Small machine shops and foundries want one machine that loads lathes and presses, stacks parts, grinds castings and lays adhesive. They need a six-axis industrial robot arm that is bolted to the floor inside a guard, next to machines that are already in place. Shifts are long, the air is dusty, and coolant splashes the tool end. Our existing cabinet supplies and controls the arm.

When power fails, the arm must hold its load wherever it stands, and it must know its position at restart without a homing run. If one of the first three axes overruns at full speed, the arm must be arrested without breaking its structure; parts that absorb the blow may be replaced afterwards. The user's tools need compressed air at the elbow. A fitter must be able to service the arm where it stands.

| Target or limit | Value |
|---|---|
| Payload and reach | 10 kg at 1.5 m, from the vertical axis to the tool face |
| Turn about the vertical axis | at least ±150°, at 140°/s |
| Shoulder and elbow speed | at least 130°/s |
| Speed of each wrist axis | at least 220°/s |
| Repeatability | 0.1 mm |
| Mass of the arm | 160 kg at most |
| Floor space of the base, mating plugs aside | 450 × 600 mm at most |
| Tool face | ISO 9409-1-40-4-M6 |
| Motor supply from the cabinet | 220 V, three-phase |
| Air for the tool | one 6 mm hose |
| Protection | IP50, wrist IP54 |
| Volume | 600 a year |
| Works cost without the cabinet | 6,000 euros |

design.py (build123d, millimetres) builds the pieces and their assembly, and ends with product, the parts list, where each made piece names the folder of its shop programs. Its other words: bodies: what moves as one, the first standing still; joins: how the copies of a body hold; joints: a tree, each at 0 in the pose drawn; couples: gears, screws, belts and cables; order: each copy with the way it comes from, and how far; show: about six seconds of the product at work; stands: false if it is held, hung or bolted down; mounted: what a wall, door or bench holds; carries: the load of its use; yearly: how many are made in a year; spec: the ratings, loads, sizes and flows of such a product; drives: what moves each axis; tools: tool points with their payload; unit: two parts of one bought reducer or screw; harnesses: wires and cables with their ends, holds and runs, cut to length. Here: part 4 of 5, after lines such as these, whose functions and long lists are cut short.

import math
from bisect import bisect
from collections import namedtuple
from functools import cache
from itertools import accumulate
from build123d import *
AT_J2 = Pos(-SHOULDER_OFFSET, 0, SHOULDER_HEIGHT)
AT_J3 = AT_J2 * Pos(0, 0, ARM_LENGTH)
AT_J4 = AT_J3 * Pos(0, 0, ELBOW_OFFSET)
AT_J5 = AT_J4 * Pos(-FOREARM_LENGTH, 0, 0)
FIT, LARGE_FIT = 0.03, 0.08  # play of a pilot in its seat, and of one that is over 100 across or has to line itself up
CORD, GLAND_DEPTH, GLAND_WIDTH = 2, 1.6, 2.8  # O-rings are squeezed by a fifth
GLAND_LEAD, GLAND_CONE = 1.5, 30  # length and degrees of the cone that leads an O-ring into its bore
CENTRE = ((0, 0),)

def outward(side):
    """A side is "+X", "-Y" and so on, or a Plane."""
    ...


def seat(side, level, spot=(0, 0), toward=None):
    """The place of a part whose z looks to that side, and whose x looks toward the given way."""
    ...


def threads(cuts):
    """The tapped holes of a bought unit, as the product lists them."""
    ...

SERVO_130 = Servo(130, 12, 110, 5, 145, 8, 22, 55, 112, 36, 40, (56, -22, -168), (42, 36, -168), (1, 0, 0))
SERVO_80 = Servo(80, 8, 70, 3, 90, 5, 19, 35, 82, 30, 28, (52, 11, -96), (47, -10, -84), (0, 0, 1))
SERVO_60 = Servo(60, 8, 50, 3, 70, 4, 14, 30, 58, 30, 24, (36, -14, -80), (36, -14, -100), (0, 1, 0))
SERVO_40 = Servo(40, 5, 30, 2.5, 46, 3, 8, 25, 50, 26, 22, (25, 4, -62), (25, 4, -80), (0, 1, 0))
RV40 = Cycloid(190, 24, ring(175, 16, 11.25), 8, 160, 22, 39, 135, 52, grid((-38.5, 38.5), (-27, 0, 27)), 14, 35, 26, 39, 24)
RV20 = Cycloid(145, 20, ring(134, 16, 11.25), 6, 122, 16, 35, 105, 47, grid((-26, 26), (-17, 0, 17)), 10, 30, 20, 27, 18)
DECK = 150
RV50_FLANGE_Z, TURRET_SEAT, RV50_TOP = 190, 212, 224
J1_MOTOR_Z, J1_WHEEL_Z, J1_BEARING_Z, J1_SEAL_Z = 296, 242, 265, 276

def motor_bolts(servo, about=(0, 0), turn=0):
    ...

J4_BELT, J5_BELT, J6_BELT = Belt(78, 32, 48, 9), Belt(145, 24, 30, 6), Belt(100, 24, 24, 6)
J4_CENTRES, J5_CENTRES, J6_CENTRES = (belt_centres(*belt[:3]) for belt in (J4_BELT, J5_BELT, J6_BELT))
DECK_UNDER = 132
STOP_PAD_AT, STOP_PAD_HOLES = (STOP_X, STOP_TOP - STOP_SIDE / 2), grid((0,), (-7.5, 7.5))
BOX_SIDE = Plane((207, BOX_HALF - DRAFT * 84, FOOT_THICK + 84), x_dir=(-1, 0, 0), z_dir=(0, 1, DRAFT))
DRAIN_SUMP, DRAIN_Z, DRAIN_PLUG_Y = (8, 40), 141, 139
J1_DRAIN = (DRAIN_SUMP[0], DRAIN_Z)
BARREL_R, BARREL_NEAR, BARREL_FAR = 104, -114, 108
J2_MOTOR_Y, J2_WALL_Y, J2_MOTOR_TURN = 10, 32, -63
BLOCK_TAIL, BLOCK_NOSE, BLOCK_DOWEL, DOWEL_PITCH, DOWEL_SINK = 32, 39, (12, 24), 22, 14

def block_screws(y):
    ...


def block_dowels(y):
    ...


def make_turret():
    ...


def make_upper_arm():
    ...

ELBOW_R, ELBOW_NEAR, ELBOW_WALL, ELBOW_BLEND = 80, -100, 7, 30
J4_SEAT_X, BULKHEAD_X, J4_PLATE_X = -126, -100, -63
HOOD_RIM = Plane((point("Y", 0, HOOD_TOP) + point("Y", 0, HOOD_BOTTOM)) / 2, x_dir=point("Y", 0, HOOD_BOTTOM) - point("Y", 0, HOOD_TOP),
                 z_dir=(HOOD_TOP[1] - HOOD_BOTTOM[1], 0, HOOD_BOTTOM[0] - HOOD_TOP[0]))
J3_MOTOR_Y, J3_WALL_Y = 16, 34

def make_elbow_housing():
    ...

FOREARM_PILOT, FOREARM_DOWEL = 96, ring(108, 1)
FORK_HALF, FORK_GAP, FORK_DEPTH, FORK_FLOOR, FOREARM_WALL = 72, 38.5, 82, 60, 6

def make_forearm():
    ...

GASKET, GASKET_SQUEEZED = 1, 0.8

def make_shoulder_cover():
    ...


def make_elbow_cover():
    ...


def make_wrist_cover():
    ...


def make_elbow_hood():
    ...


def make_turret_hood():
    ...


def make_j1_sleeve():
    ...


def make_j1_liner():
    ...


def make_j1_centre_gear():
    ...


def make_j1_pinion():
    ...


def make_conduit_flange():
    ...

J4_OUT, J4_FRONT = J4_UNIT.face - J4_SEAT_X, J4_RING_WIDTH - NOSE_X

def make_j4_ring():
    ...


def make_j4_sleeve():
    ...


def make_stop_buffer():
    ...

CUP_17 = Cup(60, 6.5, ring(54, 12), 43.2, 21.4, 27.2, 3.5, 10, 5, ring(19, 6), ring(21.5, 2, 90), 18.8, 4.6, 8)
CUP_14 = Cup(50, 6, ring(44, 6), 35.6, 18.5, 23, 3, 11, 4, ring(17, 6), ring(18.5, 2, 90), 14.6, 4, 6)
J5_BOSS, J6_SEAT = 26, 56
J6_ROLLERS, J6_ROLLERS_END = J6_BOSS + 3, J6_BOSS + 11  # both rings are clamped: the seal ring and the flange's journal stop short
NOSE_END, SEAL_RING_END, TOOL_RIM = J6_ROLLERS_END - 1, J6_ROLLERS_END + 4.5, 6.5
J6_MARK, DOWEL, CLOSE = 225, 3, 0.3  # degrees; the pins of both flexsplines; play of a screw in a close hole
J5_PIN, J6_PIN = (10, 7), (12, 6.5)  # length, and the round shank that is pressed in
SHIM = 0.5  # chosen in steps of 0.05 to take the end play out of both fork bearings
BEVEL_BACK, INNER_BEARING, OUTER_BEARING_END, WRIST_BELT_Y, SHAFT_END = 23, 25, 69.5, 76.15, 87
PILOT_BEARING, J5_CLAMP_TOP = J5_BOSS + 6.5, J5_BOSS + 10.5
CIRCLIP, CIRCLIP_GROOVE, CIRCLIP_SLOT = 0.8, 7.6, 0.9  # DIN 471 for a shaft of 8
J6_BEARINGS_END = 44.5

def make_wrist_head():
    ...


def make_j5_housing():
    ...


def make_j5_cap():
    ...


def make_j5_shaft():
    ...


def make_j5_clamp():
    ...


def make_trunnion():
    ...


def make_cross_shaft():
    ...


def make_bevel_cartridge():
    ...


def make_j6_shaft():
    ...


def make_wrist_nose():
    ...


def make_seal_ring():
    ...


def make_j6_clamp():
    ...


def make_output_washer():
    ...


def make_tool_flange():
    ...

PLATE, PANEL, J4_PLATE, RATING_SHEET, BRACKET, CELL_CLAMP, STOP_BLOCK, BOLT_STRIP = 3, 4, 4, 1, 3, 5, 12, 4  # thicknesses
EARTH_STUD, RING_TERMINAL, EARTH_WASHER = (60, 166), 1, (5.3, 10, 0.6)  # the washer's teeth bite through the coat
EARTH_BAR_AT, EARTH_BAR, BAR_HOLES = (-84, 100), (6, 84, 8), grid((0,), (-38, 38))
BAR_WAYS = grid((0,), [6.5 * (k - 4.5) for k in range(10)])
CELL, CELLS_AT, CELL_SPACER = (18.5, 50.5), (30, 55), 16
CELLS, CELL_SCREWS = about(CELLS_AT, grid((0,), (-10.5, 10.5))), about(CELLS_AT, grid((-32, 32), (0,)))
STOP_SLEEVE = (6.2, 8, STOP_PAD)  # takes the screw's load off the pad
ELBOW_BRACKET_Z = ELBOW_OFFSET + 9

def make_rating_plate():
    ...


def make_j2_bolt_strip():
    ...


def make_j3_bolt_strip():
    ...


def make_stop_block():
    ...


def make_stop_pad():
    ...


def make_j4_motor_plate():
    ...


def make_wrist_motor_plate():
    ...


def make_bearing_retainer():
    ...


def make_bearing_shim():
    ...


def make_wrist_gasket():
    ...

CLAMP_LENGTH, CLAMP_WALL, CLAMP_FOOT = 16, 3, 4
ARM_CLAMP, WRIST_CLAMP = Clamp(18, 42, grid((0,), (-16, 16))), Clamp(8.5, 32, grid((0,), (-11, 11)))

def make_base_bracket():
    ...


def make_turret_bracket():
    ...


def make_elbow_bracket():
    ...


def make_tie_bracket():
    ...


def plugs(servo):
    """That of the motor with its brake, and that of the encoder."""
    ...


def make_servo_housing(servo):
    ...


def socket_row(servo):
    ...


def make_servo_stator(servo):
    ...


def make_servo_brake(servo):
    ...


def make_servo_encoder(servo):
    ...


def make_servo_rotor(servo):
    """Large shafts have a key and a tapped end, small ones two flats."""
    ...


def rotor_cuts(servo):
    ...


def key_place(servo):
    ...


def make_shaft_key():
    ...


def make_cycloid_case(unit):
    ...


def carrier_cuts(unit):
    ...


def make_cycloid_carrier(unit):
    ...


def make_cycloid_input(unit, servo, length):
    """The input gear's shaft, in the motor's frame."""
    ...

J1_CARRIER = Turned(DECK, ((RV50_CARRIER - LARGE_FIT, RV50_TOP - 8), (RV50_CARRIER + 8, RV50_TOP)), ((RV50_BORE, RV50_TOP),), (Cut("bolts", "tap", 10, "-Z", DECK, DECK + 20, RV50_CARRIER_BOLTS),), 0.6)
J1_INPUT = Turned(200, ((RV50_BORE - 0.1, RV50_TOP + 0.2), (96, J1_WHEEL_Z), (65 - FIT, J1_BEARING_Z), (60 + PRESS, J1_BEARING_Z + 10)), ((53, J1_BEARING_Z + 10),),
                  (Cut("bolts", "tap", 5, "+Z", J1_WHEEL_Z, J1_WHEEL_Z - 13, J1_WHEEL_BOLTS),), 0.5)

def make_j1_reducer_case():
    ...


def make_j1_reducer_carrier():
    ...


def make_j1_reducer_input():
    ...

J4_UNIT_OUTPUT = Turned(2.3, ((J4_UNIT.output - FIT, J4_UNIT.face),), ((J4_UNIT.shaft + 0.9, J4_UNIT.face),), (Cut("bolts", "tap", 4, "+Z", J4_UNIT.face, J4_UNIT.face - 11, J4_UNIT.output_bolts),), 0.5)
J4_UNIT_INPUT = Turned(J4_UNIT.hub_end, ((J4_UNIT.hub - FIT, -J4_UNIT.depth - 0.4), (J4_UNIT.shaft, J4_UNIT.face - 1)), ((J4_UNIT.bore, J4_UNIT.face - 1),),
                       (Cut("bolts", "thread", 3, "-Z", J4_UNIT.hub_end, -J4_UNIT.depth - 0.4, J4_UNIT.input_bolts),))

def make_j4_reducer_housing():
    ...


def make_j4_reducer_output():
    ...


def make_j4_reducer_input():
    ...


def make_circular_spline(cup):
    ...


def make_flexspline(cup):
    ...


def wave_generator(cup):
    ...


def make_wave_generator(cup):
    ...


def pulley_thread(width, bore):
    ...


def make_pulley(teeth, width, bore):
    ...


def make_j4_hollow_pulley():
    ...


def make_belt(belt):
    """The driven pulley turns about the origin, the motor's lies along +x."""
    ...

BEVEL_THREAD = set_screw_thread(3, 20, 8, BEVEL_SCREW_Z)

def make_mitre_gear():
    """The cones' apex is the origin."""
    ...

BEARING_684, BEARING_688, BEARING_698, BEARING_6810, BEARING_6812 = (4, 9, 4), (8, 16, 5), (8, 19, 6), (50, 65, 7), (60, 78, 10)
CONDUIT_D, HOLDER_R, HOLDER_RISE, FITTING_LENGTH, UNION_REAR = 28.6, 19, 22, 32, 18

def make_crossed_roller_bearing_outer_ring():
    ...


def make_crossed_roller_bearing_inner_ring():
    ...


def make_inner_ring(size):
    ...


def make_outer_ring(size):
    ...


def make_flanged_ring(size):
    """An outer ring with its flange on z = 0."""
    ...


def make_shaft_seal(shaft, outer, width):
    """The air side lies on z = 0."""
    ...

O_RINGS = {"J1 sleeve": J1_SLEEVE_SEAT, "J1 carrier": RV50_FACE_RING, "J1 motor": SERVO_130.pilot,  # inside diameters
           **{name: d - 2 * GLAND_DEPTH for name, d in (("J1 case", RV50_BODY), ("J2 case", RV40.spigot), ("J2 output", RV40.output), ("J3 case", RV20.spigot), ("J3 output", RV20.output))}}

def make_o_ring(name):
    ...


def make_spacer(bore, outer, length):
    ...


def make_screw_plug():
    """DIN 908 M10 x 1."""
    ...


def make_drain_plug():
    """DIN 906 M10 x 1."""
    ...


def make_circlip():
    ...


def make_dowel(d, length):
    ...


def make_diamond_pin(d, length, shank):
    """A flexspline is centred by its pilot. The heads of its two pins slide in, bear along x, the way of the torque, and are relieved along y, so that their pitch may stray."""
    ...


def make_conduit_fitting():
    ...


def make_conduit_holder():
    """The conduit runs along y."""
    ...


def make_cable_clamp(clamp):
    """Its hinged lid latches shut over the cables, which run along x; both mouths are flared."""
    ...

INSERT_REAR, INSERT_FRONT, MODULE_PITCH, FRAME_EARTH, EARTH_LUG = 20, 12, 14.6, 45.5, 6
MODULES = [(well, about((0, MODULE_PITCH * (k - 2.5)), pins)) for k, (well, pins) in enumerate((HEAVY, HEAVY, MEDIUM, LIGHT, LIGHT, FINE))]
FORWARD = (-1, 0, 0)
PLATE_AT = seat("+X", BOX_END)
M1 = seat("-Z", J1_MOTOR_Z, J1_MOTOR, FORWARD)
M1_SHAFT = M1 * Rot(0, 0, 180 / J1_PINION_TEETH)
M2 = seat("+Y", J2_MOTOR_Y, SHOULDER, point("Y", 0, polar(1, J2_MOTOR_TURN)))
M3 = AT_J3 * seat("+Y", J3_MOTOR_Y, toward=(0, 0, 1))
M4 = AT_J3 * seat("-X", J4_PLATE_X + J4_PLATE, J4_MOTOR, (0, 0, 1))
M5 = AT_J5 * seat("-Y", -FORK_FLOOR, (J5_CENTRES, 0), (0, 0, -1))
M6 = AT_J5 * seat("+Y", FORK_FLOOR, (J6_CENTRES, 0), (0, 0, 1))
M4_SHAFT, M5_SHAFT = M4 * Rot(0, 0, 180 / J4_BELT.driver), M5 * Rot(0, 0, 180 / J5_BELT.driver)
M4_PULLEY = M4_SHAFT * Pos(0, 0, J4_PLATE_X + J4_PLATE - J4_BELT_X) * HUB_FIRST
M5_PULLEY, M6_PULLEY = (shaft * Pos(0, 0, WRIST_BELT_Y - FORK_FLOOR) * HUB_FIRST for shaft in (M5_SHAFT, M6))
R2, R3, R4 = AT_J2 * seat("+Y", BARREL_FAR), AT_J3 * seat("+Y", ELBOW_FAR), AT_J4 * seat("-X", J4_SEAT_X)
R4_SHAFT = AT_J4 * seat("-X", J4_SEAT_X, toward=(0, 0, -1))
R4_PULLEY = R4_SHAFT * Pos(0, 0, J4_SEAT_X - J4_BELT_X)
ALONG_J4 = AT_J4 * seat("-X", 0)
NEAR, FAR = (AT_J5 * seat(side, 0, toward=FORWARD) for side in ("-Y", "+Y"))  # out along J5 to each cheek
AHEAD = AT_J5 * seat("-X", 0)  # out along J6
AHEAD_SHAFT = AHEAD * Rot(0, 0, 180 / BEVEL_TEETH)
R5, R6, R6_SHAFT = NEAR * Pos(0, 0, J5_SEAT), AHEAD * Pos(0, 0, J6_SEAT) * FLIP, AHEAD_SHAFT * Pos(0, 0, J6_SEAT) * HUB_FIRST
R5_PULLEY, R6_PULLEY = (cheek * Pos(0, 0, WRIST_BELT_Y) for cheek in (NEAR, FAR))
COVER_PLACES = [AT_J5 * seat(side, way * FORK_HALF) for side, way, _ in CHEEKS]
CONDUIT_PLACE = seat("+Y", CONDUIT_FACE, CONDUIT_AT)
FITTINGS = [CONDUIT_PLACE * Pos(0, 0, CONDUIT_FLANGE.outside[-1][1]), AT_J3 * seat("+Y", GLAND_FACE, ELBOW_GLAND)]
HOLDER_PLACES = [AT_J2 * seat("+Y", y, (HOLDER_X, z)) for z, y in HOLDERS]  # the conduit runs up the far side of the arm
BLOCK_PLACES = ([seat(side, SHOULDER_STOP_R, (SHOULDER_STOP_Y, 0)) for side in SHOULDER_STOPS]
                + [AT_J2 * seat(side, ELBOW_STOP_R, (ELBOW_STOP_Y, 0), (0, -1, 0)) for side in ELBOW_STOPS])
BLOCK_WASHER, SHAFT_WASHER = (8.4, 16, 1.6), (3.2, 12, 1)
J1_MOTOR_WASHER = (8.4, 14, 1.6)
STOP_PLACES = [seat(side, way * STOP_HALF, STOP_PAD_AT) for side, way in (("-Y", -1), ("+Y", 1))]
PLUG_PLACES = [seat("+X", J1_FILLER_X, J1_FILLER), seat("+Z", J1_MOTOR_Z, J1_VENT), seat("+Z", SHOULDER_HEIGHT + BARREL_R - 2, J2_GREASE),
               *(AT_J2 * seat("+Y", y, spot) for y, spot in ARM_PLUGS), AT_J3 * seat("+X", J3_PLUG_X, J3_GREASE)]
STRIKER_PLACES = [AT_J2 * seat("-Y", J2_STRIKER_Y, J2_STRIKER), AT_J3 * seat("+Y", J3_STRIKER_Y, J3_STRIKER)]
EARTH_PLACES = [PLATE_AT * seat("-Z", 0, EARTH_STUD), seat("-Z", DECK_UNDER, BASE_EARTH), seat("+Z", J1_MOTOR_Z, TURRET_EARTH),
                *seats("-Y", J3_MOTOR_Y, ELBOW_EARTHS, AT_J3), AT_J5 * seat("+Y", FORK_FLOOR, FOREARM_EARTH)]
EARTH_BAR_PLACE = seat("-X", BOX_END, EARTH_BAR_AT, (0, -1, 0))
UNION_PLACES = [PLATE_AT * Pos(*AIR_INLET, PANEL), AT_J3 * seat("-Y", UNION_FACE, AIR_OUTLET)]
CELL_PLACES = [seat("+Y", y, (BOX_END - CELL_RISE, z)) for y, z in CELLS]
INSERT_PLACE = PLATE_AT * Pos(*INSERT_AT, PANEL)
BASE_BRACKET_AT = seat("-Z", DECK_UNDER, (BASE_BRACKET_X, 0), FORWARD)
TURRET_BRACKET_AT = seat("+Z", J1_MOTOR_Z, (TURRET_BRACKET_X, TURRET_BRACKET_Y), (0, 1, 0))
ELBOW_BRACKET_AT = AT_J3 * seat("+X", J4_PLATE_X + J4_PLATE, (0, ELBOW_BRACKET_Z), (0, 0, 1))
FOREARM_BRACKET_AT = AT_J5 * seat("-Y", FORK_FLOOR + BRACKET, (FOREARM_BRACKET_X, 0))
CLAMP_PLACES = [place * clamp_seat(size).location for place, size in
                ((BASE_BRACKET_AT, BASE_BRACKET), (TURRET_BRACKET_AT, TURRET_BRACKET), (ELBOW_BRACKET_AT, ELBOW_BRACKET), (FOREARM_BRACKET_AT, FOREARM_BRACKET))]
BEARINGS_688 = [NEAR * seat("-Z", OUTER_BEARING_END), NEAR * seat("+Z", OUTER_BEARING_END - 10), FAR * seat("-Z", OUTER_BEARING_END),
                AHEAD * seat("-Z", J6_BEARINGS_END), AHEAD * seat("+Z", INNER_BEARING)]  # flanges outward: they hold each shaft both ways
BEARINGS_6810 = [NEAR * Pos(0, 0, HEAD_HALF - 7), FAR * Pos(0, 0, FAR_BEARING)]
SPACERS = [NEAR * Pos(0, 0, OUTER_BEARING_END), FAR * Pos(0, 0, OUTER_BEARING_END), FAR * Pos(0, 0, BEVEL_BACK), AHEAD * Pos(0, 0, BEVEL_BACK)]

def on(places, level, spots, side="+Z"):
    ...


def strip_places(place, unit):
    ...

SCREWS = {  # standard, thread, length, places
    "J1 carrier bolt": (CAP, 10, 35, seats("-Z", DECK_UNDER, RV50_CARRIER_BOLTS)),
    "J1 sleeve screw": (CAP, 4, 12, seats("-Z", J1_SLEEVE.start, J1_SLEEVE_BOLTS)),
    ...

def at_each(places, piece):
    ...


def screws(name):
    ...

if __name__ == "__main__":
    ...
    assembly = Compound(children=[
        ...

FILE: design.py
        *at_each(on(PLATE_AT, 0, CELL_SCREWS, "-Z"), make_spacer(4.3, 8, CELL_SPACER)),  # Cell spacer
        BOX_SIDE.location * make_rating_plate(),  # Rating plate-1
        *at_each(STOP_PLACES, make_stop_pad()),  # Stop pad
        *at_each(on(STOP_PLACES, 0, STOP_PAD_HOLES), make_spacer(*STOP_SLEEVE)),  # Stop sleeve
        seat("+Y", DRAIN_PLUG_Y, J1_DRAIN) * make_drain_plug(),  # Drain plug-1
        BASE_BRACKET_AT * make_base_bracket(),  # Base bracket-1
        FOREARM_BRACKET_AT * make_tie_bracket(),  # Tie bracket-1
        *at_each(CLAMP_PLACES[:2], make_cable_clamp(ARM_CLAMP)),  # J1 cable clamp
        *at_each(CLAMP_PLACES[2:], make_cable_clamp(WRIST_CLAMP)),  # J4 cable clamp
        Pos() * make_j1_sleeve(),  # J1 sleeve-1
        Pos() * make_j1_liner(),  # J1 liner-1
        Pos(0, 0, DECK_UNDER + GLAND_LEAD + CORD / 2) * make_o_ring("J1 sleeve"),  # J1 sleeve O-ring-1
        Pos() * make_j1_reducer_carrier(),  # J1 reducer carrier-1
        Pos(0, 0, DECK + GLAND_DEPTH - CORD / 2) * make_o_ring("J1 carrier"),  # J1 carrier O-ring-1
        Pos() * make_j1_reducer_case(),  # J1 reducer case-1
        Pos() * make_j1_reducer_input(),  # J1 reducer input-1
        Pos(0, 0, TURRET_SEAT + 6) * make_o_ring("J1 case"),  # J1 case O-ring-1
        Pos(0, 0, J1_WHEEL_Z) * make_j1_centre_gear(),  # J1 centre gear-1
        Pos(0, 0, J1_BEARING_Z) * make_inner_ring(BEARING_6812),  # Centre bearing inner-1
        Pos(0, 0, J1_BEARING_Z) * make_outer_ring(BEARING_6812),  # Centre bearing outer-1
        seat("-Z", J1_SEAL_Z + 8) * make_shaft_seal(50, 72, 8),  # J1 seal-1
        Pos() * make_turret(),  # Turret-1
        *at_each([M1, M2], make_servo_housing(SERVO_130)),  # Motor 130 housing
        *at_each([M1, M2], make_servo_stator(SERVO_130)),  # Motor 130 stator
        *at_each([M1, M2], make_servo_brake(SERVO_130)),  # Motor 130 brake
        *at_each([M1, M2], make_servo_encoder(SERVO_130)),  # Motor 130 encoder
        *at_each([M1_SHAFT, M2], make_servo_rotor(SERVO_130)),  # Motor 130 rotor
        *at_each([M1_SHAFT * key_place(SERVO_130), M2 * key_place(SERVO_130), M3 * key_place(SERVO_80)], make_shaft_key()),  # Shaft key
        M1 * Pos(0, 0, CORD / 2) * make_o_ring("J1 motor"),  # J1 motor O-ring-1
        *at_each(on(M1, -SERVO_130.flange, motor_bolts(SERVO_130), "-Z"), make_spacer(*J1_MOTOR_WASHER)),  # J1 motor washer
        M1_SHAFT * make_j1_pinion(),  # J1 pinion-1
        M1 * Pos(0, 0, SERVO_130.reach + 1) * make_spacer(9, 28, 3),  # End washer-1
        TURRET_BRACKET_AT * make_turret_bracket(),  # Turret bracket-1
        Pos() * make_turret_hood(),  # Turret hood-1
        AT_J2 * seat("-Y", BARREL_NEAR) * make_shoulder_cover(),  # Shoulder cover-1
        CONDUIT_PLACE * make_conduit_flange(),  # Conduit flange-1
        *at_each(FITTINGS, make_conduit_fitting()),  # Conduit fitting
        *at_each(HOLDER_PLACES, make_conduit_holder()),  # Conduit holder
        *at_each(BLOCK_PLACES, make_stop_block()),  # Stop block
        *at_each(on(BLOCK_PLACES, -DOWEL_SINK, block_dowels(0)), make_dowel(*BLOCK_DOWEL)),  # Stop block dowel
        *at_each(on(BLOCK_PLACES, STOP_BLOCK, block_screws(0)), make_spacer(*BLOCK_WASHER)),  # Stop block washer
        *at_each(STRIKER_PLACES, make_stop_buffer()),  # Stop buffer
        *at_each(PLUG_PLACES, make_screw_plug()),  # Screw plug
        AT_J2 * seat("+Y", J2_WALL_Y - 8) * make_shaft_seal(35, 52, 7),  # J2 seal-1
        R2 * make_cycloid_case(RV40),  # J2 reducer case-1
        R2 * make_cycloid_carrier(RV40),  # J2 reducer carrier-1
        M2 * make_cycloid_input(RV40, SERVO_130, 140),  # J2 reducer input-1
        R2 * Pos(0, 0, -6) * make_o_ring("J2 case"),  # J2 case O-ring-1
        R2 * Pos(0, 0, RV40.face - 4.5) * make_o_ring("J2 output"),  # J2 output O-ring-1
        AT_J2 * make_upper_arm(),  # Upper arm-1
        *at_each(strip_places(R2, RV40), make_j2_bolt_strip()),  # J2 bolt strip
        *at_each(strip_places(R3, RV20), make_j3_bolt_strip()),  # J3 bolt strip
        AT_J3 * make_elbow_housing(),  # Elbow housing-1
        AT_J3 * seat("+Y", J3_WALL_Y - 8) * make_shaft_seal(30, 47, 7),  # J3 seal-1
        R3 * make_cycloid_case(RV20),  # J3 reducer case-1
        R3 * make_cycloid_carrier(RV20),  # J3 reducer carrier-1
        M3 * make_cycloid_input(RV20, SERVO_80, 90),  # J3 reducer input-1
        R3 * Pos(0, 0, -6) * make_o_ring("J3 case"),  # J3 case O-ring-1
        R3 * Pos(0, 0, RV20.face - 4.5) * make_o_ring("J3 output"),  # J3 output O-ring-1
        M3 * make_servo_housing(SERVO_80),  # Motor 80 housing-1
        M3 * make_servo_stator(SERVO_80),  # Motor 80 stator-1
        M3 * make_servo_brake(SERVO_80),  # Motor 80 brake-1
        M3 * make_servo_encoder(SERVO_80),  # Motor 80 encoder-1
        M3 * make_servo_rotor(SERVO_80),  # Motor 80 rotor-1
        AT_J3 * seat("-Y", ELBOW_NEAR) * make_elbow_cover(),  # Elbow cover-1
        AT_J3 * HOOD_RIM.location * make_elbow_hood(),  # Elbow hood-1
        AT_J3 * seat("+X", J4_PLATE_X) * make_j4_motor_plate(),  # J4 motor plate-1
        ELBOW_BRACKET_AT * make_elbow_bracket(),  # Elbow bracket-1
        M4 * make_servo_housing(SERVO_60),  # Motor 60 housing-1
        M4 * make_servo_stator(SERVO_60),  # Motor 60 stator-1
        M4 * make_servo_brake(SERVO_60),  # Motor 60 brake-1
        M4 * make_servo_encoder(SERVO_60),  # Motor 60 encoder-1
        M4_SHAFT * make_servo_rotor(SERVO_60),  # Motor 60 rotor-1
        M4_PULLEY * make_pulley(J4_BELT.driver, J4_BELT.width, SERVO_60.shaft),  # J4 motor pulley-1
        R4_PULLEY * make_j4_hollow_pulley(),  # J4 hollow pulley-1
        R4_PULLEY * make_belt(J4_BELT),  # J4 belt-1
        R4 * make_j4_reducer_housing(),  # J4 reducer housing-1
        R4 * make_j4_reducer_output(),  # J4 reducer output-1
        R4_SHAFT * make_j4_reducer_input(),  # J4 reducer input-1
        ALONG_J4 * make_j4_ring(),  # J4 ring-1
        ALONG_J4 * make_j4_sleeve(),  # J4 sleeve-1
        *at_each(on(ALONG_J4, J4_FRONT - 7, FOREARM_DOWEL), make_dowel(4, 12)),  # Forearm dowel
        AT_J5 * make_forearm(),  # Forearm-1
        *at_each(COVER_PLACES, make_wrist_gasket()),  # Wrist gasket
        *at_each(on(COVER_PLACES, GASKET_SQUEEZED, CENTRE), make_wrist_cover()),  # Wrist cover
        *at_each([AT_J5 * seat("-Y", -FORK_FLOOR, (J5_CENTRES, 0)), AT_J5 * seat("+Y", FORK_FLOOR, (J6_CENTRES, 0))], make_wrist_motor_plate()),  # Wrist motor plate
        *at_each([M5, M6], make_servo_housing(SERVO_40)),  # Motor 40 housing
        *at_each([M5, M6], make_servo_stator(SERVO_40)),  # Motor 40 stator
        *at_each([M5, M6], make_servo_brake(SERVO_40)),  # Motor 40 brake
        *at_each([M5, M6], make_servo_encoder(SERVO_40)),  # Motor 40 encoder
        *at_each([M5_SHAFT, M6], make_servo_rotor(SERVO_40)),  # Motor 40 rotor
        *at_each([M5_PULLEY, M6_PULLEY, R6_PULLEY], make_pulley(J6_BELT.driver, J6_BELT.width, 8)),  # Wrist pulley
        R5_PULLEY * make_pulley(J5_BELT.driven, J5_BELT.width, 8),  # J5 pulley-1
        R5_PULLEY * Rot(0, 0, 180) * make_belt(J5_BELT),  # J5 belt-1
        R6_PULLEY * Rot(0, 0, 180) * make_belt(J6_BELT),  # J6 belt-1
        NEAR * make_j5_housing(),  # J5 housing-1
        NEAR * make_j5_cap(),  # J5 cap-1
        NEAR * make_j5_shaft(),  # J5 shaft-1
        NEAR * make_j5_clamp(),  # J5 clamp-1
        *at_each(on(NEAR, J5_BOSS - J5_PIN[1], CUP_17.dowels), make_diamond_pin(DOWEL, *J5_PIN)),  # J5 dowel
        R5 * make_circular_spline(CUP_17),  # J5 circular spline-1
        R5 * make_flexspline(CUP_17),  # J5 flexspline-1
        R5 * make_wave_generator(CUP_17),  # J5 wave generator-1
        R5 * Pos(0, 0, -CIRCLIP) * make_circlip(),  # Shaft circlip-1
        NEAR * Pos(0, 0, PILOT_BEARING) * make_inner_ring(BEARING_684),  # Pilot bearing inner-1
        NEAR * Pos(0, 0, PILOT_BEARING) * make_outer_ring(BEARING_684),  # Pilot bearing outer-1
        *at_each(on(R6_SHAFT, 0, CENTRE, "-Z"), make_spacer(*SHAFT_WASHER)),  # Shaft washer
        *at_each(BEARINGS_6810, make_inner_ring(BEARING_6810)),  # Fork bearing inner
        *at_each(BEARINGS_6810, make_outer_ring(BEARING_6810)),  # Fork bearing outer
        *at_each(BEARINGS_688, make_inner_ring(BEARING_688)),  # Shaft bearing inner
        *at_each(BEARINGS_688, make_flanged_ring(BEARING_688)),  # Shaft bearing outer
        FAR * Pos(0, 0, INNER_BEARING) * make_inner_ring(BEARING_698),  # Bevel bearing inner-1
        FAR * Pos(0, 0, INNER_BEARING) * make_outer_ring(BEARING_698),  # Bevel bearing outer-1
        *at_each(SPACERS, make_spacer(8.1, 10.5, 2)),  # Spacer ring
        FAR * Pos(0, 0, FORK_FLOOR - SHIM) * make_bearing_shim(),  # Bearing shim-1
        FAR * Pos(0, 0, FORK_FLOOR) * make_bearing_retainer(),  # Bearing retainer-1
        AT_J5 * make_wrist_head(),  # Wrist head-1
        FAR * make_trunnion(),  # Trunnion-1
        FAR * make_cross_shaft(),  # Cross shaft-1
        *at_each([FAR, AHEAD_SHAFT], make_mitre_gear()),  # Mitre gear
        AHEAD * make_bevel_cartridge(),  # Bevel cartridge-1
        AHEAD_SHAFT * make_j6_shaft(),  # J6 shaft-1
        AHEAD * Pos(0, 0, INNER_BEARING + 5) * make_spacer(8.1, 10.5, J6_BEARINGS_END - INNER_BEARING - 10),  # Bearing sleeve-1
        AHEAD * make_wrist_nose(),  # Wrist nose-1
        R6 * make_circular_spline(CUP_14),  # J6 circular spline-1
        R6 * make_flexspline(CUP_14),  # J6 flexspline-1
        R6_SHAFT * make_wave_generator(CUP_14),  # J6 wave generator-1
        AHEAD * make_j6_clamp(),  # J6 clamp-1
        *at_each(on(AHEAD, J6_ROLLERS + J6_PIN[1], CUP_14.dowels, "-Z"), make_diamond_pin(DOWEL, *J6_PIN)),  # J6 dowel
        AHEAD * make_output_washer(),  # Output washer-1
        AHEAD * Pos(0, 0, J6_ROLLERS) * make_crossed_roller_bearing_inner_ring(),  # Flange bearing inner-1
        AHEAD * Pos(0, 0, J6_ROLLERS) * make_crossed_roller_bearing_outer_ring(),  # Flange bearing outer-1
        AHEAD * make_seal_ring(),  # Seal ring-1
        AHEAD * seat("-Z", SEAL_RING_END) * make_shaft_seal(30, 37, 4),  # J6 seal-1
        AHEAD * make_tool_flange(),  # Tool flange-1
        *screws("J1 carrier bolt"),  # J1 carrier bolt
        *screws("J1 sleeve screw"),  # J1 sleeve screw
        *screws("Base bracket screw"),  # Base bracket screw
        *screws("Bottom cover screw"),  # Bottom cover screw
        *screws("Stop screw"),  # Stop screw

        *screws("Rating plate screw"),  # Rating plate screw
        *screws("Connector plate screw"),  # Connector plate screw
        *screws("Insert screw"),  # Insert screw
        *screws("Earth screw"),  # Earth screw
        *screws("Earth bar screw"),  # Earth bar screw
        *screws("Cable clamp screw"),  # Cable clamp screw
        *screws("Board screw"),  # Board screw
        *screws("Cell clamp screw"),  # Cell clamp screw
        *screws("J1 case bolt"),  # J1 case bolt
        *screws("Centre gear screw"),  # Centre gear screw
        *screws("J1 motor screw"),  # J1 motor screw
        *screws("J1 shaft screw"),  # J1 shaft screw
        *screws("Turret bracket screw"),  # Turret bracket screw
        *screws("Turret hood screw"),  # Turret hood screw
        *screws("Shoulder cover screw"),  # Shoulder cover screw
        *screws("Conduit flange screw"),  # Conduit flange screw
        *screws("Stop block screw"),  # Stop block screw
        *screws("Striker screw"),  # Striker screw
        *screws("J2 motor screw"),  # J2 motor screw
        *screws("J2 shaft screw"),  # J2 shaft screw
        *screws("J2 case bolt"),  # J2 case bolt
        *screws("J2 output bolt"),  # J2 output bolt
        *screws("J3 output bolt"),  # J3 output bolt
        *screws("Holder screw"),  # Holder screw
        *screws("Blanking screw"),  # Blanking screw
        *screws("J3 case bolt"),  # J3 case bolt
        *screws("J3 motor screw"),  # J3 motor screw
        *screws("J3 shaft screw"),  # J3 shaft screw
        *screws("Elbow cover screw"),  # Elbow cover screw
        *screws("Elbow hood screw"),  # Elbow hood screw
        *screws("J4 reducer screw"),  # J4 reducer screw
        *screws("J4 pulley screw"),  # J4 pulley screw
        *screws("J4 motor screw"),  # J4 motor screw
        *screws("J4 plate screw"),  # J4 plate screw
        *screws("Elbow bracket screw"),  # Elbow bracket screw
        *screws("J4 output screw"),  # J4 output screw
        *screws("J4 sleeve screw"),  # J4 sleeve screw
        *screws("Forearm bolt"),  # Forearm bolt
        *screws("Forearm bracket screw"),  # Forearm bracket screw
        *screws("Wrist motor screw"),  # Wrist motor screw
        *screws("Wrist plate screw"),  # Wrist plate screw
        *screws("Wrist cover screw"),  # Wrist cover screw
        *screws("J5 housing screw"),  # J5 housing screw
        *screws("Retainer screw"),  # Retainer screw
        *screws("J5 spline screw"),  # J5 spline screw
        *screws("J5 output screw"),  # J5 output screw
        *screws("Trunnion screw"),  # Trunnion screw
        *screws("Cartridge screw"),  # Cartridge screw
        *screws("Nose screw"),  # Nose screw
        *screws("J6 spline screw"),  # J6 spline screw
        *screws("Seal ring screw"),  # Seal ring screw
        *screws("J6 output screw"),  # J6 output screw
        *screws("Shaft end screw"),  # Shaft end screw
        *screws("Set screw"),  # Set screw
    ])


# ================================================================ wiring
# The cabinet (380 V, 5 kVA) holds the six amplifiers; everything reaches the arm through the multipole insert.
#   Rails:    220 V three-phase from each amplifier; 24 V, 3.5 A for the brakes; 5 V, 0.6 A for the encoders, fused at 1.1 A on the encoder board;
#             3.6 V, 0.2 mA from either backup cell, through a diode and 100 ohms.
#   Motors:   J1, J2 7.5 A (22 A peak): 40 A contacts in the insert, AWG14, M23 plugs of 28 A; J3 4 A (12 A): 16 A contacts, AWG18, M17 plug of 14 A;
#             J4 1.6 A (5 A), J5, J6 1 A (3 A): 16 and 10 A contacts, AWG22, plugs of 5 A.
#   Brakes:   each has a 24 V output of its amplifier and two wires in the motor's plug; they close without current.
#   Encoders: one screened cable each to the encoder board, and from there a twisted RS-485 pair to its amplifier.
#   Screens:  each drain wire has pin 1 of every plug; the board joins them, earths them through its standoffs, and passes them on to the insert.
#   Earth:    it enters only by the two leading contacts of the insert's frame: one goes to the connector plate, one to the earth bar. From the bar, each motor, the base,
#             the turret and the elbow have a wire of their own, and one goes on from the elbow to the forearm, which lies within 0.04 ohm of the insert.
#   Stop:     the buttons on cabinet and pendant open a two-channel safety relay, which cuts the amplifiers' supply and the brakes' 24 V.
#   Air:      one 6 mm hose for the tool, from the connector plate to the elbow.
#   Wrist:    J5 and J6 have a harness of their own, plugged in under the elbow hood, so that the J4 belt and the forearm come off.
#   Twist:    through J1 and J4 the wires lie loose and greased between two rubber-lined clamps, with no cover or tie, so that each twists by itself.
#   Service:  a loop in the box lets the connector plate come off and lie down with everything plugged in, for wiring it and for changing the cells.
SERVICE_REACH = 200
Axle = namedtuple("Axle", "servo place copy phase_wire amps brake_wire brake_amps")
AXLES = (Axle(SERVO_130, M1, 1, 14, 7.5, 22, 0.9), Axle(SERVO_130, M2, 2, 14, 7.5, 22, 0.9), Axle(SERVO_80, M3, 1, 18, 4, 24, 0.5),
         Axle(SERVO_60, M4, 1, 22, 1.6, 24, 0.4), Axle(SERVO_40, M5, 1, 22, 1, 24, 0.3), Axle(SERVO_40, M6, 2, 22, 1, 24, 0.3))
ENCODER_CORES = (("SCREEN", "green", 0), ("+5V", "red", 0.1), ("GND", "black", 0.1), ("VBAT", "brown", 0), ("GND", "grey", 0), ("SD{}P", "blue", 0), ("SD{}N", "white", 0))
LINK_CORES = (("+5V_IN", "red", 0.6), ("GND", "black", 0.6), *((net.format(k), colour, 0) for k in range(1, 7) for net, colour, _ in ENCODER_CORES[-2:]), *2 * ENCODER_CORES[:1])


def spot_on(place, *local):
    return list((place * Pos(*local)).position)


def way_on(place, *local):
    return list((place * Pos(*local)).position - place.position)


def led(place, *points):
    return [spot_on(place, *p) for p in points]


def hold(how, copy, place, at, along):
    return {how: copy, "at": spot_on(place, *at), "along": way_on(place, *along)}


def motor_plug(k, axle, plug, mouth):
    return {"on": f"Motor {axle.servo.frame} housing-{axle.copy}", "by": plug, "at": spot_on(axle.place, *mouth), "out": way_on(axle.place, *axle.servo.out),
            "row": way_on(axle.place, *socket_row(axle.servo)), "keyed": f"marked J{k}", **({"after": f"@wrist motor {axle.copy}"} if k > 4 else {})}


def ferrules(copy, place, level, spots):
    pins = [Vector(*spot, level) for spot in spots]
    return {"on": copy, "by": "ferrule", "at": spot_on(place, sum(pins, Vector()) / len(pins)), "out": FORWARD, "pins": {str(k): spot_on(place, pin) for k, pin in enumerate(pins, 1)}}


def insert_contacts(module, count, amps):
    return {**ferrules("Multipole insert-1", INSERT_PLACE, -INSERT_REAR, MODULES[module][1][:count]), "amps": amps}


def frame_earth(way):
    """The terminal of the lower or the upper leading contact."""
    return ferrules("Multipole insert-1", INSERT_PLACE, -INSERT_REAR - EARTH_LUG, ((0, way * FRAME_EARTH),))


def bar_ways(start, end):
    return ferrules("Earth bar-1", EARTH_BAR_PLACE, EARTH_BAR[2], BAR_WAYS[start:end])


def pins(end, before=0, count=6):
    return [f"{end}.{before + k + 1}" for k in range(count)]


def sources(k):
    """Where the phases, the earth and the brake of axis k start."""
    module, before = (("phases1", 0), ("phases2", 0), ("phases34", 0), ("phases34", 3), ("phases56", 0), ("phases56", 3))[k - 1]
    return [*pins(module, before, 3), f"bar.{k}", *pins("brakes", 2 * k - 2, 2)]


def motor_wires(k, starts, ends):
    """The six wires of axis k."""
    axle = AXLES[k - 1]
    cores = ([(f"{phase}{k}", axle.phase_wire, colour, axle.amps) for phase, colour in zip("UVW", ("red", "white", "black"))] + [("PE", axle.phase_wire, "green-yellow", 0)]
             + [(f"BRAKE{k}{pole}", axle.brake_wire, colour, axle.brake_amps) for pole, colour in (("P", "brown"), ("N", "blue"))])
    return [[net, start, end, f"AWG{size} PTFE {colour}", amps] for start, end, (net, size, colour, amps) in zip(starts, ends, cores)]


def bond(start, end, size=14):
    return ["PE", start, end, f"AWG{size} PTFE green-yellow"]


def encoder_cable(k, start, end):
    return {"kind": "7x0.08 screened robot cable, three twisted pairs and a drain wire", "d": 4, "from": start, "to": end,
            "cores": [[net.format(k), str(pin), str(pin), colour, amps] for pin, (net, colour, amps) in enumerate(ENCODER_CORES, 1)]}


WRIST_PLUGS = {"wrist": ("Micro-Fit 2x6", 14), "w5": ("JST SM 7", 1), "w6": ("JST SM 7", -11)}  # housing, y


def threaded_first(ends):
    """These housings go on once the bundle is through the conduit."""
    return {name: {**end, "fitted_in_place": True} for name, end in ends.items()}


def earth_ring(k, out):
    return {"on": f"Earth screw-{k}" if k else "Earth stud-1", "by": "ring M5", "at": spot_on(EARTH_PLACES[k], 0, 0, EARTH_WASHER[2]), "out": out, "row": way_on(EARTH_PLACES[k], 0, 0, 1)}


def wrist_plugs(out, mate):
    return {name: {"by": plug, "body": "elbow", "at": spot_on(AT_J3, 30, y, 212), "out": out, "row": (0, 0, 1), "mates": f"{mate}.{name}", "keyed": "marked by axis"}
            for name, (plug, y) in WRIST_PLUGS.items()}


def motor_plugs(*axes):
    return {f"{end}{k}": motor_plug(k, AXLES[k - 1], *plug) for k in axes for end, plug in zip("me", plugs(AXLES[k - 1].servo))}


def tied(*via):
    return {"via": list(via), "cover": "ties"}


def clamped(copy, place, clamp):
    return hold("by", copy, place, (0, 0, clamp.bore / 2 + CLAMP_WALL), (1, 0, 0))


SERVICE_LOOP = [125, 0, 43], [172, 22, 44], [185, 68, 72], [178, 66, 122], [168, 24, 146], [165, -22, 135], [178, -36, 108]
POWER_ENDS = {"phases1": (3, 40, 80), "phases2": (3, 40, 75), "phases34": (6, 16, 70), "phases56": (6, 10, 75), "brakes": (12, 10, 75)}  # contacts, their amps, length of the branch
ARM_HARNESS = {
    "name": "Arm", "after": "Blanking screw-1",
    "ends": {
        **{name: insert_contacts(module, count, amps) for module, (name, (count, amps, _)) in enumerate(POWER_ENDS.items())},
        "bar": bar_ways(1, 9), "turret earth": earth_ring(2, (-1, 1, 0)), "elbow earth": earth_ring(3, (0, 0, 1)),
        **{f"b{k}": {"board": "Encoder board-1", "ref": f"J{k}", "keyed": f"marked J{k}"} for k in range(1, 7)},
        **motor_plugs(1, 2), **threaded_first({**motor_plugs(3, 4), **wrist_plugs(FORWARD, "Wrist")}),
        **{f"air{k}": {"on": copy, "by": "fitting", "at": spot_on(place, 0, 0, -UNION_REAR), "out": way_on(place, 0, 0, -1)}
           for k, (copy, place) in enumerate(zip(("Air union-1", "Air outlet-1"), UNION_PLACES), 1)},
    },
    "holds": {
        "fan": {"at": [205, -28, 100], "along": [1, 0, 0]}, "neck": {"at": [-58, -48, 440], "along": [-0.2, -0.2, -1]},
        "barrel": {"at": spot_on(AT_J3, 70, 0, 76), "along": [-0.7, 0, -0.7]}, "hose": hold("tie", "Elbow bracket-1", AT_J3, (12, -8, ELBOW_BRACKET_Z + BRACKET + 3.2), (-0.7, -0.7, 0)),
        **{name: clamped(f"J1 cable clamp-{k + 1}", CLAMP_PLACES[k], ARM_CLAMP) for k, name in enumerate(("base", "turret"))},
        **{f"{name}{k}": hold("by", f"Conduit fitting-{k}", place, (0, 0, z), (0, 0, 1)) for k, place in enumerate(FITTINGS, 1) for name, z in (("grip", -6), ("gland", 22))},
        **{f"arm{k}": hold("by", f"Conduit holder-{k}", place, (0, 0, HOLDER_RISE), (0, 1, 0)) for k, place in enumerate(HOLDER_PLACES, 1)},
    },
    "runs": [
        *([name, length, "fan"] for name, (_, _, length) in POWER_ENDS.items()), ["bar", 95, "fan"], ["air1", 115, "fan"],
        *([f"b{k}", length, "fan"] for k, length in enumerate((110, 110, 90, 90, 75, 80), 1)),
        tied("base", 390, *SERVICE_LOOP, "fan"),
        ["base", 515, [40, 0, 44], [6, 0, 72], [0, 0, 124], [0, 0, 296], "turret"],
        ["turret", 150, [-24, 4, 520], [-48, -12, 505], [-52, -22, 472], "m1"], ["turret", 190, [-16, 34, 528], [-14, 62, 505], [10, 54, 470], "e1"],
        tied("turret", 170, [-22, -8, 526], [-46, -38, 500], "neck"), tied("neck", 190, [-84, -76, 382], [-100, -130, 365], "m2"),
        ["neck", 225, [-84, -90, 398], [-140, -150, 390], "e2"], ["neck", 175, [-46, -44, 360], [-12, -34, 308], "turret earth"],
        tied("turret", 330, [-24, 30, 525], [-46, 54, 500], [-48, 58, 430], [-38, 58, 370], [-16, 76, 344], [-8, 104, 340], "grip1"), ["grip1", 28, "gland1"], ["gland2", 28, "grip2"],
        {"via": ["gland1", 460, [-20, 235, 345], [-90, 280, 410], [-150, 250, 540], "arm1"], "cover": "conduit 23"},
        {"via": ["arm1", 392, "arm2"], "cover": "conduit 23"},
        {"via": ["arm2", 405, *led(AT_J3, (12, 225, 0), (20, 220, 110), (27, 165, 156)), "gland2"], "cover": "conduit 23"},
        ["grip2", 84, "m4"], ["grip2", 87, "e4"],
        tied("grip2", 160, *led(AT_J3, (45, 28, 158), (80, 12, 125)), "barrel"), ["barrel", 85, *led(AT_J3, (30, -2, 55)), "m3"],
        ["barrel", 145, *led(AT_J3, (14, 2, 58), (-10, -22, 50)), "e3"], ["barrel", 75, *led(AT_J3, (46, 8, 44)), "elbow earth"],
        ["grip2", 90, *led(AT_J3, (26, 22, 176)), "hose"], ["hose", 122, *led(AT_J3, (-55, -29, 166)), "air2"],
        *(["grip2", 155, *led(AT_J3, (10, 40, 166), (-22, y + 18, 194), (-12, y + 2, 211)), name] for name, (_, y) in WRIST_PLUGS.items()),
    ],
    "wires": [*(wire for k in range(1, 7) for wire in motor_wires(k, sources(k), pins(f"m{k}") if k < 5 else pins("wrist", 6 * (k - 5)))),
              bond("bar.7", "turret earth.1"), bond("bar.8", "elbow earth.1")],
    "cables": [*(encoder_cable(k, f"b{k}", f"e{k}" if k < 5 else f"w{k}") for k in range(1, 7)), {"kind": "PU hose 6x4", "d": 6, "from": "air1", "to": "air2"}],
}
WRIST_HARNESS = {
    "name": "Wrist", "after": "Blanking screw-1",
    "ends": {**wrist_plugs((1, 0, 0), "Arm"), **motor_plugs(5, 6), "elbow earth": earth_ring(4, (0, 0, -1)), "forearm earth": earth_ring(5, FORWARD)},
    "holds": {name: clamped(f"J4 cable clamp-{k + 1}", CLAMP_PLACES[k + 2], WRIST_CLAMP) for k, name in enumerate(("elbow", "forearm"))},
    "runs": [
        *([name, 122, *led(AT_J3, (78, y, 211), (99, y / 2, 186)), "elbow"] for name, (_, y) in WRIST_PLUGS.items()),
        ["elbow", 280, *led(AT_J3, (96, -8, 140), (72, -18, 80), (42, -22, 52), (52, -20, 0), (50, -4, -32)), "elbow earth"],
        ["elbow", 440, *led(AT_J4, (-70, 0, 0), (-150, 0, 0), (-260, 0, -8)), "forearm"],
        *(["forearm", length, *led(AT_J5, (212, y, z)), end] for end, length, y, z in (("m5", 85, 0, -22), ("m6", 150, -2, 22), ("e6", 155, -14, 22))),
        ["forearm", 95, *led(AT_J5, (232, 2, -12), (208, 14, -24)), "e5"], ["forearm", 135, *led(AT_J5, (208, 10, 24), (190, 42, 26)), "forearm earth"],
    ],
    "wires": [*(wire for k in (5, 6) for wire in motor_wires(k, pins("wrist", 6 * (k - 5)), pins(f"m{k}"))), bond("elbow earth.1", "forearm earth.1", 16)],
    "cables": [encoder_cable(k, f"w{k}", f"e{k}") for k in (5, 6)],
}
HARNESSES = [
    ARM_HARNESS, WRIST_HARNESS,
    {"name": "Encoder link", "after": "Board screw-1", "ends": {"board": {"board": "Encoder board-1", "ref": "J7"}, "signal": insert_contacts(5, len(LINK_CORES), 10)},
     "runs": [{"via": ["board", 95, "signal"], "cover": "twisted"}],  # twisted pair by pair
     "wires": [[net, f"board.{pin}", f"signal.{pin}", f"AWG26 {colour}", amps] for pin, (net, colour, amps) in enumerate(LINK_CORES, 1)]},
    {"name": "Earth", "after": "Air union-1",
     "ends": {"contact": frame_earth(1), "stud": earth_ring(0, (0, -1, 0))},
     "runs": [["stud", 135, *led(PLATE_AT, (32, 164, -8), (15, 158, -20), (-35, 152, -44)), "contact"]], "wires": [bond("stud.1", "contact.1")]},
    {"name": "Earth feed", "after": "Earth bar screw-1", "ends": {"contact": frame_earth(-1), "bar": bar_ways(0, 1)},
     "runs": [["contact", 70, *led(PLATE_AT, (-70, 60, -44)), "bar"]], "wires": [bond("contact.1", "bar.1", 12)]},
    {"name": "Base earth", "after": "Earth washer-2", "ends": {"bar": bar_ways(9, 10), "screw": earth_ring(1, (0, -1, 0))},
     "runs": [["screw", 420, [96, -66, 112], [100, -68, 60], [150, -66, 42], [200, -76, 48], [196, -80, 100], [196, -80, 155], [235, -84, 150], "bar"]], "wires": [bond("screw.1", "bar.1")]},
    *({"name": f"Cell {k}", "after": "Cell clamp screw-1",
       "ends": {"cell": {"on": f"Backup cell-{k}", "by": "lead", "at": spot_on(place, 0, 0, CELL[1] / 2), "out": (0, 1, 0), "row": (0, 0, 1), "pitch": 2},
                "board": {"board": "Encoder board-1", "ref": f"J{7 + k}", "keyed": "either cell suits either socket"}},
       "runs": [{"via": ["cell", 80, "board"], "cover": "twisted"}],
       "wires": [[f"CELL{k}", "cell.1", "board.1", "AWG24 red", 0.01], ["GND", "cell.2", "board.2", "AWG24 black", 0.01]]} for k, place in enumerate(CELL_PLACES, 1)),
]


# ================================================================ the product
def copies(*names):
    """A screw's name gives all its copies, another name its first, (name, 2, 3) those two."""
    found = []
    for name in names:
        name, *numbers = name if isinstance(name, tuple) else (name,)
        numbers = numbers or range(1, len(SCREWS[name][3]) + 1 if name in SCREWS else 2)
        found += [name] if name[0] == "@" else [f"{name}-{k}" for k in numbers]
    return found


def put(side, travel, *names):
    way = Plane(side).z_dir if isinstance(side, Location) else outward(side)
    return {"put": copies(*names), "from": list(way), "travel": travel}


def first(*names):
    return {"put": copies(*names)}


def drive_in(name, *numbers):
    _, _, length, places = SCREWS[name]
    return put(places[numbers[0] - 1 if numbers else 0], length + 2, (name, *numbers))


def set_screws(*hubs):
    return ("Set screw", *(2 * hub - k for hub in hubs for k in (1, 0)))


def lock(hub):
    return [drive_in("Set screw", k) for k in set_screws(hub)[1:]]


def group(name, *steps):
    return {"group": name, "steps": list(steps)}


def with_clamp(k, bracket, clamp):
    return group(bracket.lower(), first(bracket), put(CLAMP_PLACES[k - 1], 10, clamp), drive_in("Cable clamp screw", 2 * k - 1, 2 * k))


def earth(k):
    return put(EARTH_PLACES[k], 15, ("Earth washer", k + 1)), drive_in("Earth screw", k)


def motor(frame, k=1, parts=("housing", "stator", "brake", "encoder")):
    return [(f"Motor {frame} {part}", k) for part in parts]


def whole_motor(frame, k=1):
    return [*motor(frame, k), (f"Motor {frame} rotor", k)]


def rings(name, k=1):
    return (f"{name} bearing inner", k), (f"{name} bearing outer", k)


def made(material, finish, *names):
    return {name: {"folder": name.lower().replace(" ", "_"), "material": material, "finish": finish} for name in names}


def unit(bought, prefix, **parts):
    """The parts of one bought unit: grams, or grams and machined features."""
    entries = {}
    for part, facts in parts.items():
        grams, cuts = facts if isinstance(facts, tuple) else (facts, ())
        finish = {"stator": "copper", "encoder": "green plastic", "brake": "grey steel", "case": "grey steel"}.get(part, "bright steel")
        material = {"stator": "electrical steel M400-50A", "encoder": "PBT-GF30", "circular_spline": "ductile iron", **({"housing": "aluminium"} if "rotor" in parts else {})}.get(part, "alloy steel")
        entries[f"{prefix} {part.replace('_', ' ')}"] = {"bought": bought, "material": material, "grams": grams, "threads": threads(cuts),
                                                         "finish": "black paint" if part == "housing" else finish}
    return entries


def servo_unit(servo, rating, brake, grams):
    shares = dict(housing=0.26, stator=0.38, brake=0.14, encoder=0.03)  # the same shares of the whole mass in every size
    return unit(f"AC servo motor {servo.frame} frame, 220 V, {rating}, 3000 rpm (5000 at most), with shaft seal, 24 V holding brake of {brake} N m and 17-bit multi-turn encoder", f"Motor {servo.frame}",
                **{part: round(grams * share) for part, share in shares.items()}, rotor=(round(grams * 0.19), rotor_cuts(servo)))


def bought(name, material, finish, grams, *thread_list, **more):
    return {"bought": name, "material": material, "finish": finish, "grams": grams, "threads": list(thread_list), **more}


def thread(male, d, pitch, start, end):
    return {"male": male, "d": d, "pitch": pitch, "from": [0, 0, start], "to": [0, 0, end]}


def hinge(name, parent, body, place, limits=None):
    return {"name": name, "type": "hinge", "on": parent, "moves": body, "at": list(place.position), "axis": list(Plane(place).z_dir), **({"range": limits} if limits else {})}


RED, BLACK, COVER = "#e3191e paint", "#2c2d2f paint", "#2a2a2c plastic"
PIECES = {
    **made("ductile iron", BLACK, "Base"),
    **made("aluminium A356", RED, "Turret", "Upper arm", "Elbow housing", "Forearm"),
    **made("aluminium 6061-T6", RED, "Wrist head"),
    **made("ABS", COVER, "Turret hood", "Shoulder cover", "Elbow cover", "Elbow hood", "Wrist cover"),
    **made("aluminium 7075-T6", "black anodised", "J4 ring", "Conduit flange", "Wrist nose", "Seal ring"),
    **made("aluminium 7075-T6", "aluminium", "J5 housing", "J5 cap", "Trunnion", "Bevel cartridge"),
    **made("steel C45", "blackened steel", "J1 sleeve", "J5 clamp", "J6 clamp", "Output washer"),
    **made("alloy steel 42CrMo4", "blackened steel", "J5 shaft", "Cross shaft", "J6 shaft", "Tool flange", "Stop block"),
    **made("case-hardening steel 16MnCr5", "grey steel", "J1 pinion"),
    **made("alloy steel 42CrMo4", "grey steel", "J1 centre gear"),
    **made("stainless spring steel 301", "bright steel", "Bearing shim"),
    **made("mild steel S235", BLACK, "Connector plate"),
    **made("galvanised steel DX51D", "zinc steel", "Bottom cover"),
    **made("mild steel S235", "zinc steel", "J4 motor plate", "Wrist motor plate", "Bearing retainer"),
    **made("structural steel S355", "zinc steel", "Base bracket", "Turret bracket", "Elbow bracket", "Tie bracket"),
    **made("structural steel S355", "blackened steel", "J2 bolt strip", "J3 bolt strip"),
    **made("aluminium 5052-H32", "black anodised", "Rating plate"),
    **made("rubber NBR", "black rubber", "Wrist gasket"),
    **made("TPU", "black rubber", "Stop buffer", "Stop pad"),
    **made("foam", "black rubber", "Cell pad"),
    **made("acetal (POM)", "white plastic", "Cell clamp", "J1 liner", "J4 sleeve"),
    **made("FR4", "green", "Encoder board"),
    **servo_unit(SERVO_130, "1.5 kW, 4.8 N m, 7.5 A", 15, 9000), **servo_unit(SERVO_80, "750 W, 2.4 N m, 4 A", 4, 3400),
    **servo_unit(SERVO_60, "200 W, 0.64 N m, 1.6 A", 1.5, 1400), **servo_unit(SERVO_40, "100 W, 0.32 N m, 1 A", 0.35, 680),
    **unit("cycloidal reducer, hollow, size 50C, 32.54 to 1, 490 N m, with main bearings", "J1 reducer", case=5800, carrier=(7700, J1_CARRIER.cuts), input=(1100, J1_INPUT.cuts)),
    **unit("cycloidal reducer, size 40E, 121 to 1, 412 N m, with main bearings", "J2 reducer", case=3400, carrier=(5500, carrier_cuts(RV40)), input=450),
    **unit("cycloidal reducer, size 20E, 81 to 1, 167 N m, with main bearings", "J3 reducer", case=1700, carrier=(2800, carrier_cuts(RV20)), input=220),
    **unit("strain wave reducer, hollow unit 25 with output pilot, 50 to 1, 39 N m, bore 29", "J4 reducer", housing=1428, output=(420, J4_UNIT_OUTPUT.cuts), input=(200, J4_UNIT_INPUT.cuts)),
    **unit("strain wave reducer, cup component set 17, 80 to 1, 22 N m, wave generator with Oldham hub", "J5", circular_spline=75, flexspline=30, wave_generator=(45, wave_generator(CUP_17).cuts)),
    **unit("strain wave reducer, cup component set 14, 80 to 1, 7.8 N m, wave generator with Oldham hub", "J6", circular_spline=45, flexspline=18, wave_generator=(27, wave_generator(CUP_14).cuts)),
    **unit("thin section bearing 60 x 78 x 10, radial, clearance C3, 11.4 kN", "Centre bearing", inner=45, outer=60),
    **unit("thin section bearing 50 x 65 x 7, radial, sealed both sides, clearance C3, 6.1 kN", "Fork bearing", inner=22, outer=30),
    **{f"Flange bearing {part}": bought("crossed roller bearing 25 x 41 x 8, split outer ring, 3.83 kN", "bearing steel", "ground steel", grams) for part, grams in (("inner", 21), ("outer", 29))},
    **{f"Shaft bearing {part}": bought("flanged ball bearing F688-2RS C3, 8 x 16 x 5, flange 18 x 1.1", "bearing steel", "ground steel", grams) for part, grams in (("inner", 1.3), ("outer", 3.2))},
    **{f"{name} bearing {part}": {"bought": f"BEARING {size}"} for name, size in (("Bevel", 698), ("Pilot", 684)) for part in ("inner", "outer")},
    "J4 motor pulley": bought("timing pulley HTD 3M, 32 teeth, 9 mm belt, bore 14", "aluminium", "aluminium", 22, *threads(pulley_thread(9, 14))),
    "J4 hollow pulley": bought("timing pulley HTD 3M, 48 teeth, 9 mm belt, bore 29, bolt-on", "aluminium", "aluminium", 40),
    "Wrist pulley": bought("timing pulley HTD 3M, 24 teeth, 6 mm belt, bore 8", "aluminium", "aluminium", 12, *threads(pulley_thread(6, 8))),
    "J5 pulley": bought("timing pulley HTD 3M, 30 teeth, 6 mm belt, bore 8", "aluminium", "aluminium", 17, *threads(pulley_thread(6, 8))),
    **{f"{axis} belt": bought(f"timing belt round-tooth 3 mm, {belt.width} wide, endless, {3 * belt.teeth} long, {belt.teeth} teeth", "rubber", "black rubber", 5, flexible=True)
       for axis, belt in (("J4", J4_BELT), ("J5", J5_BELT), ("J6", J6_BELT))},
    "Mitre gear": bought("mitre bevel gear, module 1.25, 20 teeth, bore 8, hardened and lapped", "alloy steel", "grey steel", 28, *threads(BEVEL_THREAD)),
    **{f"{axis} seal": bought(f"rotary shaft seal {size}, type A, nbr", "rubber", "black rubber", grams)
       for axis, size, grams in (("J1", "50 x 72 x 8", 35), ("J2", "35 x 52 x 7", 18), ("J3", "30 x 47 x 7", 16), ("J6", "30 x 37 x 4", 3))},
    **{f"{name} O-ring": {"bought": f"ORING {d:g}x{CORD}"} for name, d in O_RINGS.items()},  # named by their grooves; the next smaller stock ring is stretched in
    **{f"{name} dowel": bought(f"hardened dowel pin {d} m6 x {length}, steel, ISO 8734", "bearing steel", "ground steel", grams)
       for name, d, length, grams in (("Forearm", 4, 12, 1.2), ("Stop block", *BLOCK_DOWEL, 21))},
    **{f"{name} dowel": bought(f"hardened locating pin {DOWEL} m6 x {length} with a diamond head {DOWEL - FIT:g} x {length - shank:g}, steel", "bearing steel", "ground steel", grams)
       for name, (length, shank), grams in (("J5", J5_PIN, 0.5), ("J6", J6_PIN, 0.57))},
    "Shaft key": bought("parallel key DIN 6885 A 6 x 6 x 20", "steel C45", "bright steel", 5),
    "End washer": bought("large washer ISO 7094 M8, 9 x 28 x 3", "mild steel S235", "zinc steel", 13),
    "Shaft washer": bought("wide washer M3, 3.2 x 12 x 1", "mild steel S235", "zinc steel", 0.8),
    "J1 motor washer": bought("hardened narrow washer for cap screws M8, 8.4 x 14 x 1.6, 300 HV", "steel C45", "zinc steel", 1.2),
    "Stop block washer": {"bought": "ISO7089 M8", "finish": "zinc steel"},
    "Spacer ring": bought("ground spacer ring 8 x 10.5 x 2", "steel C45", "bright steel", 0.6),
    "Bearing sleeve": bought("ground spacer ring 8 x 10.5 x 9.5, graded in steps of 0.01", "steel C45", "bright steel", 2.6),
    "Shaft circlip": bought("shaft circlip DIN 471 8 x 0.8, groove 7.6 x 0.9", "spring steel", "blackened steel", 0.24, flexible=True),
    "Drain plug": bought("taper screw plug DIN906 M10x1, steel, hexagon socket 5", "mild steel S235", "blackened steel", 3.9, thread(True, 10, 1, 0, -8)),
    **{f"{axis} cable clamp": bought(f"hinged cable clamp with rubber lining, for a bundle of {clamp.bore:g} mm", "PA6", "black plastic", grams)
       for axis, clamp, grams in (("J1", ARM_CLAMP, 6), ("J4", WRIST_CLAMP, 4))},
    "Stop sleeve": bought("steel spacer sleeve 6.2 x 8 x 6", "steel C45", "zinc steel", 1),
    "Cell spacer": bought("spacer sleeve 4.3 x 8 x 16", "PA6", "white plastic", 0.7),
    "Screw plug": bought("screw plug DIN908 M10x1, steel, with captive seal", "mild steel S235", "zinc steel", 7, thread(True, 10, 1, 0, -8)),
    "Air union": bought("push-in bulkhead union for 6 mm hose, M12 x 1, 10 bar", "brass", "nickel-plated", 22, thread(True, 12, 1, 0, 2 - UNION_REAR)),
    "Air outlet": bought("push-in bulkhead union for 6 mm hose, round head, M12 x 1, 10 bar", "brass", "nickel-plated", 14, thread(True, 12, 1, 0, 2 - UNION_REAR)),
    "Board standoff": bought("hexagon standoff M3 x 10, stud 3 long, brass", "brass", "brass", 2, thread(True, 3, 0.5, 0, -3), thread(False, 3, 0.5, 10, 3)),
    "Locking post": bought("hexagon standoff M4 x 20, stud 6 long, nickel-plated", "brass", "nickel-plated", 7, thread(True, 4, 0.7, 0, -6), thread(False, 4, 0.7, 20, 13)),
    "Conduit fitting": bought("conduit gland M32 x 1.5 for corrugated conduit 23, with strain relief insert for 13 to 18", "brass", "nickel-plated", 120, thread(True, 32, 1.5, 0, -9)),
    "Conduit holder": bought("hinged clamp for corrugated conduit 23", "PA6", "black plastic", 22),
    "Multipole insert": bought("heavy-duty modular crimp insert 24 B, male, 6 contacts 400 V 40 A, 6 of 400 V 16 A, 24 of 250 V 10 A, 17 of 160 V 10 A, frame with two leading earth contacts",
                               "PC", "#7d4f96 plastic", 170),
    "Earth bar": bought("earth terminal bar, brass, 10 ways to 4 mm2", "brass", "brass", 30),
    "Backup cell": bought("lithium thionyl chloride cell ER18505, 3.6 V 4 Ah, sleeved, with leads", "steel", "#1c6fc0 plastic", 30),
    "Earth stud": {"bought": "STUD M5x16"},
    "Earth washer": bought("serrated lock washer DIN 6798 A for M5, 5.3 x 10 x 0.6", "spring steel", "zinc steel", 0.3),
    "Earth nut": {"bought": "ISO7040 M5"},
    **{name: {"bought": f"{standard} M{d}x{length}", "finish": "zinc steel"} for name, (standard, d, length, _) in SCREWS.items()},  # cap screws are class 12.9, zinc-flake coated
}

BODIES = {
    "base": copies("Base"),
    "turret": copies("Turret", "J1 reducer case", "J1 case O-ring", "J1 case bolt", "Centre bearing outer", "J1 seal", *motor(130), "J1 motor O-ring", "J1 motor screw", *motor(130, 2), "J2 motor screw",
                     ("J1 motor washer", 1, 2, 3, 4),
                     "Turret bracket", "Turret bracket screw", ("J1 cable clamp", 2), ("Cable clamp screw", 3, 4), ("Earth washer", 3), ("Earth screw", 2), ("Stop block dowel", 1, 2, 3, 4),
                     "Turret hood", "Turret hood screw", "Shoulder cover", "Shoulder cover screw", "Conduit flange", "Conduit flange screw",
                     "Conduit fitting", ("Stop block", 1, 2), ("Stop block washer", 1, 2, 3, 4), ("Stop block screw", 1, 2, 3, 4), ("Screw plug", 1, 2, 3),
                     "J2 seal", "J2 reducer case", "J2 case O-ring", "J2 case bolt"),
    "upper arm": copies("Upper arm", "J2 reducer carrier", "J2 output O-ring", "J2 output bolt", "J3 reducer carrier", "J3 output O-ring", "J3 output bolt", ("Conduit holder", 1, 2),
                        "Holder screw", "Blanking screw", ("Stop block", 3, 4), ("Stop block washer", 5, 6, 7, 8), ("Stop block screw", 5, 6, 7, 8), ("Striker screw", 1), "Stop buffer", ("Screw plug", 4, 5),
                        ("Stop block dowel", 5, 6, 7, 8), ("J2 bolt strip", 1, 2), ("J3 bolt strip", 1, 2)),
    "elbow": copies("Elbow housing", "J3 seal", "J3 reducer case", "J3 case O-ring", "J3 case bolt", *motor(80), "J3 motor screw", "Elbow cover", "Elbow cover screw", "Elbow hood",
                    "Elbow hood screw", ("Conduit fitting", 2), "Air outlet", "J4 motor plate", "J4 plate screw", "Elbow bracket", "Elbow bracket screw", *motor(60),
                    "J4 motor screw", "J4 belt", "J4 reducer housing", "J4 reducer screw", ("Striker screw", 2), ("Stop buffer", 2), ("Screw plug", 6),
                    "J4 cable clamp", ("Cable clamp screw", 5, 6), ("Earth washer", 4, 5), ("Earth screw", 3, 4)),
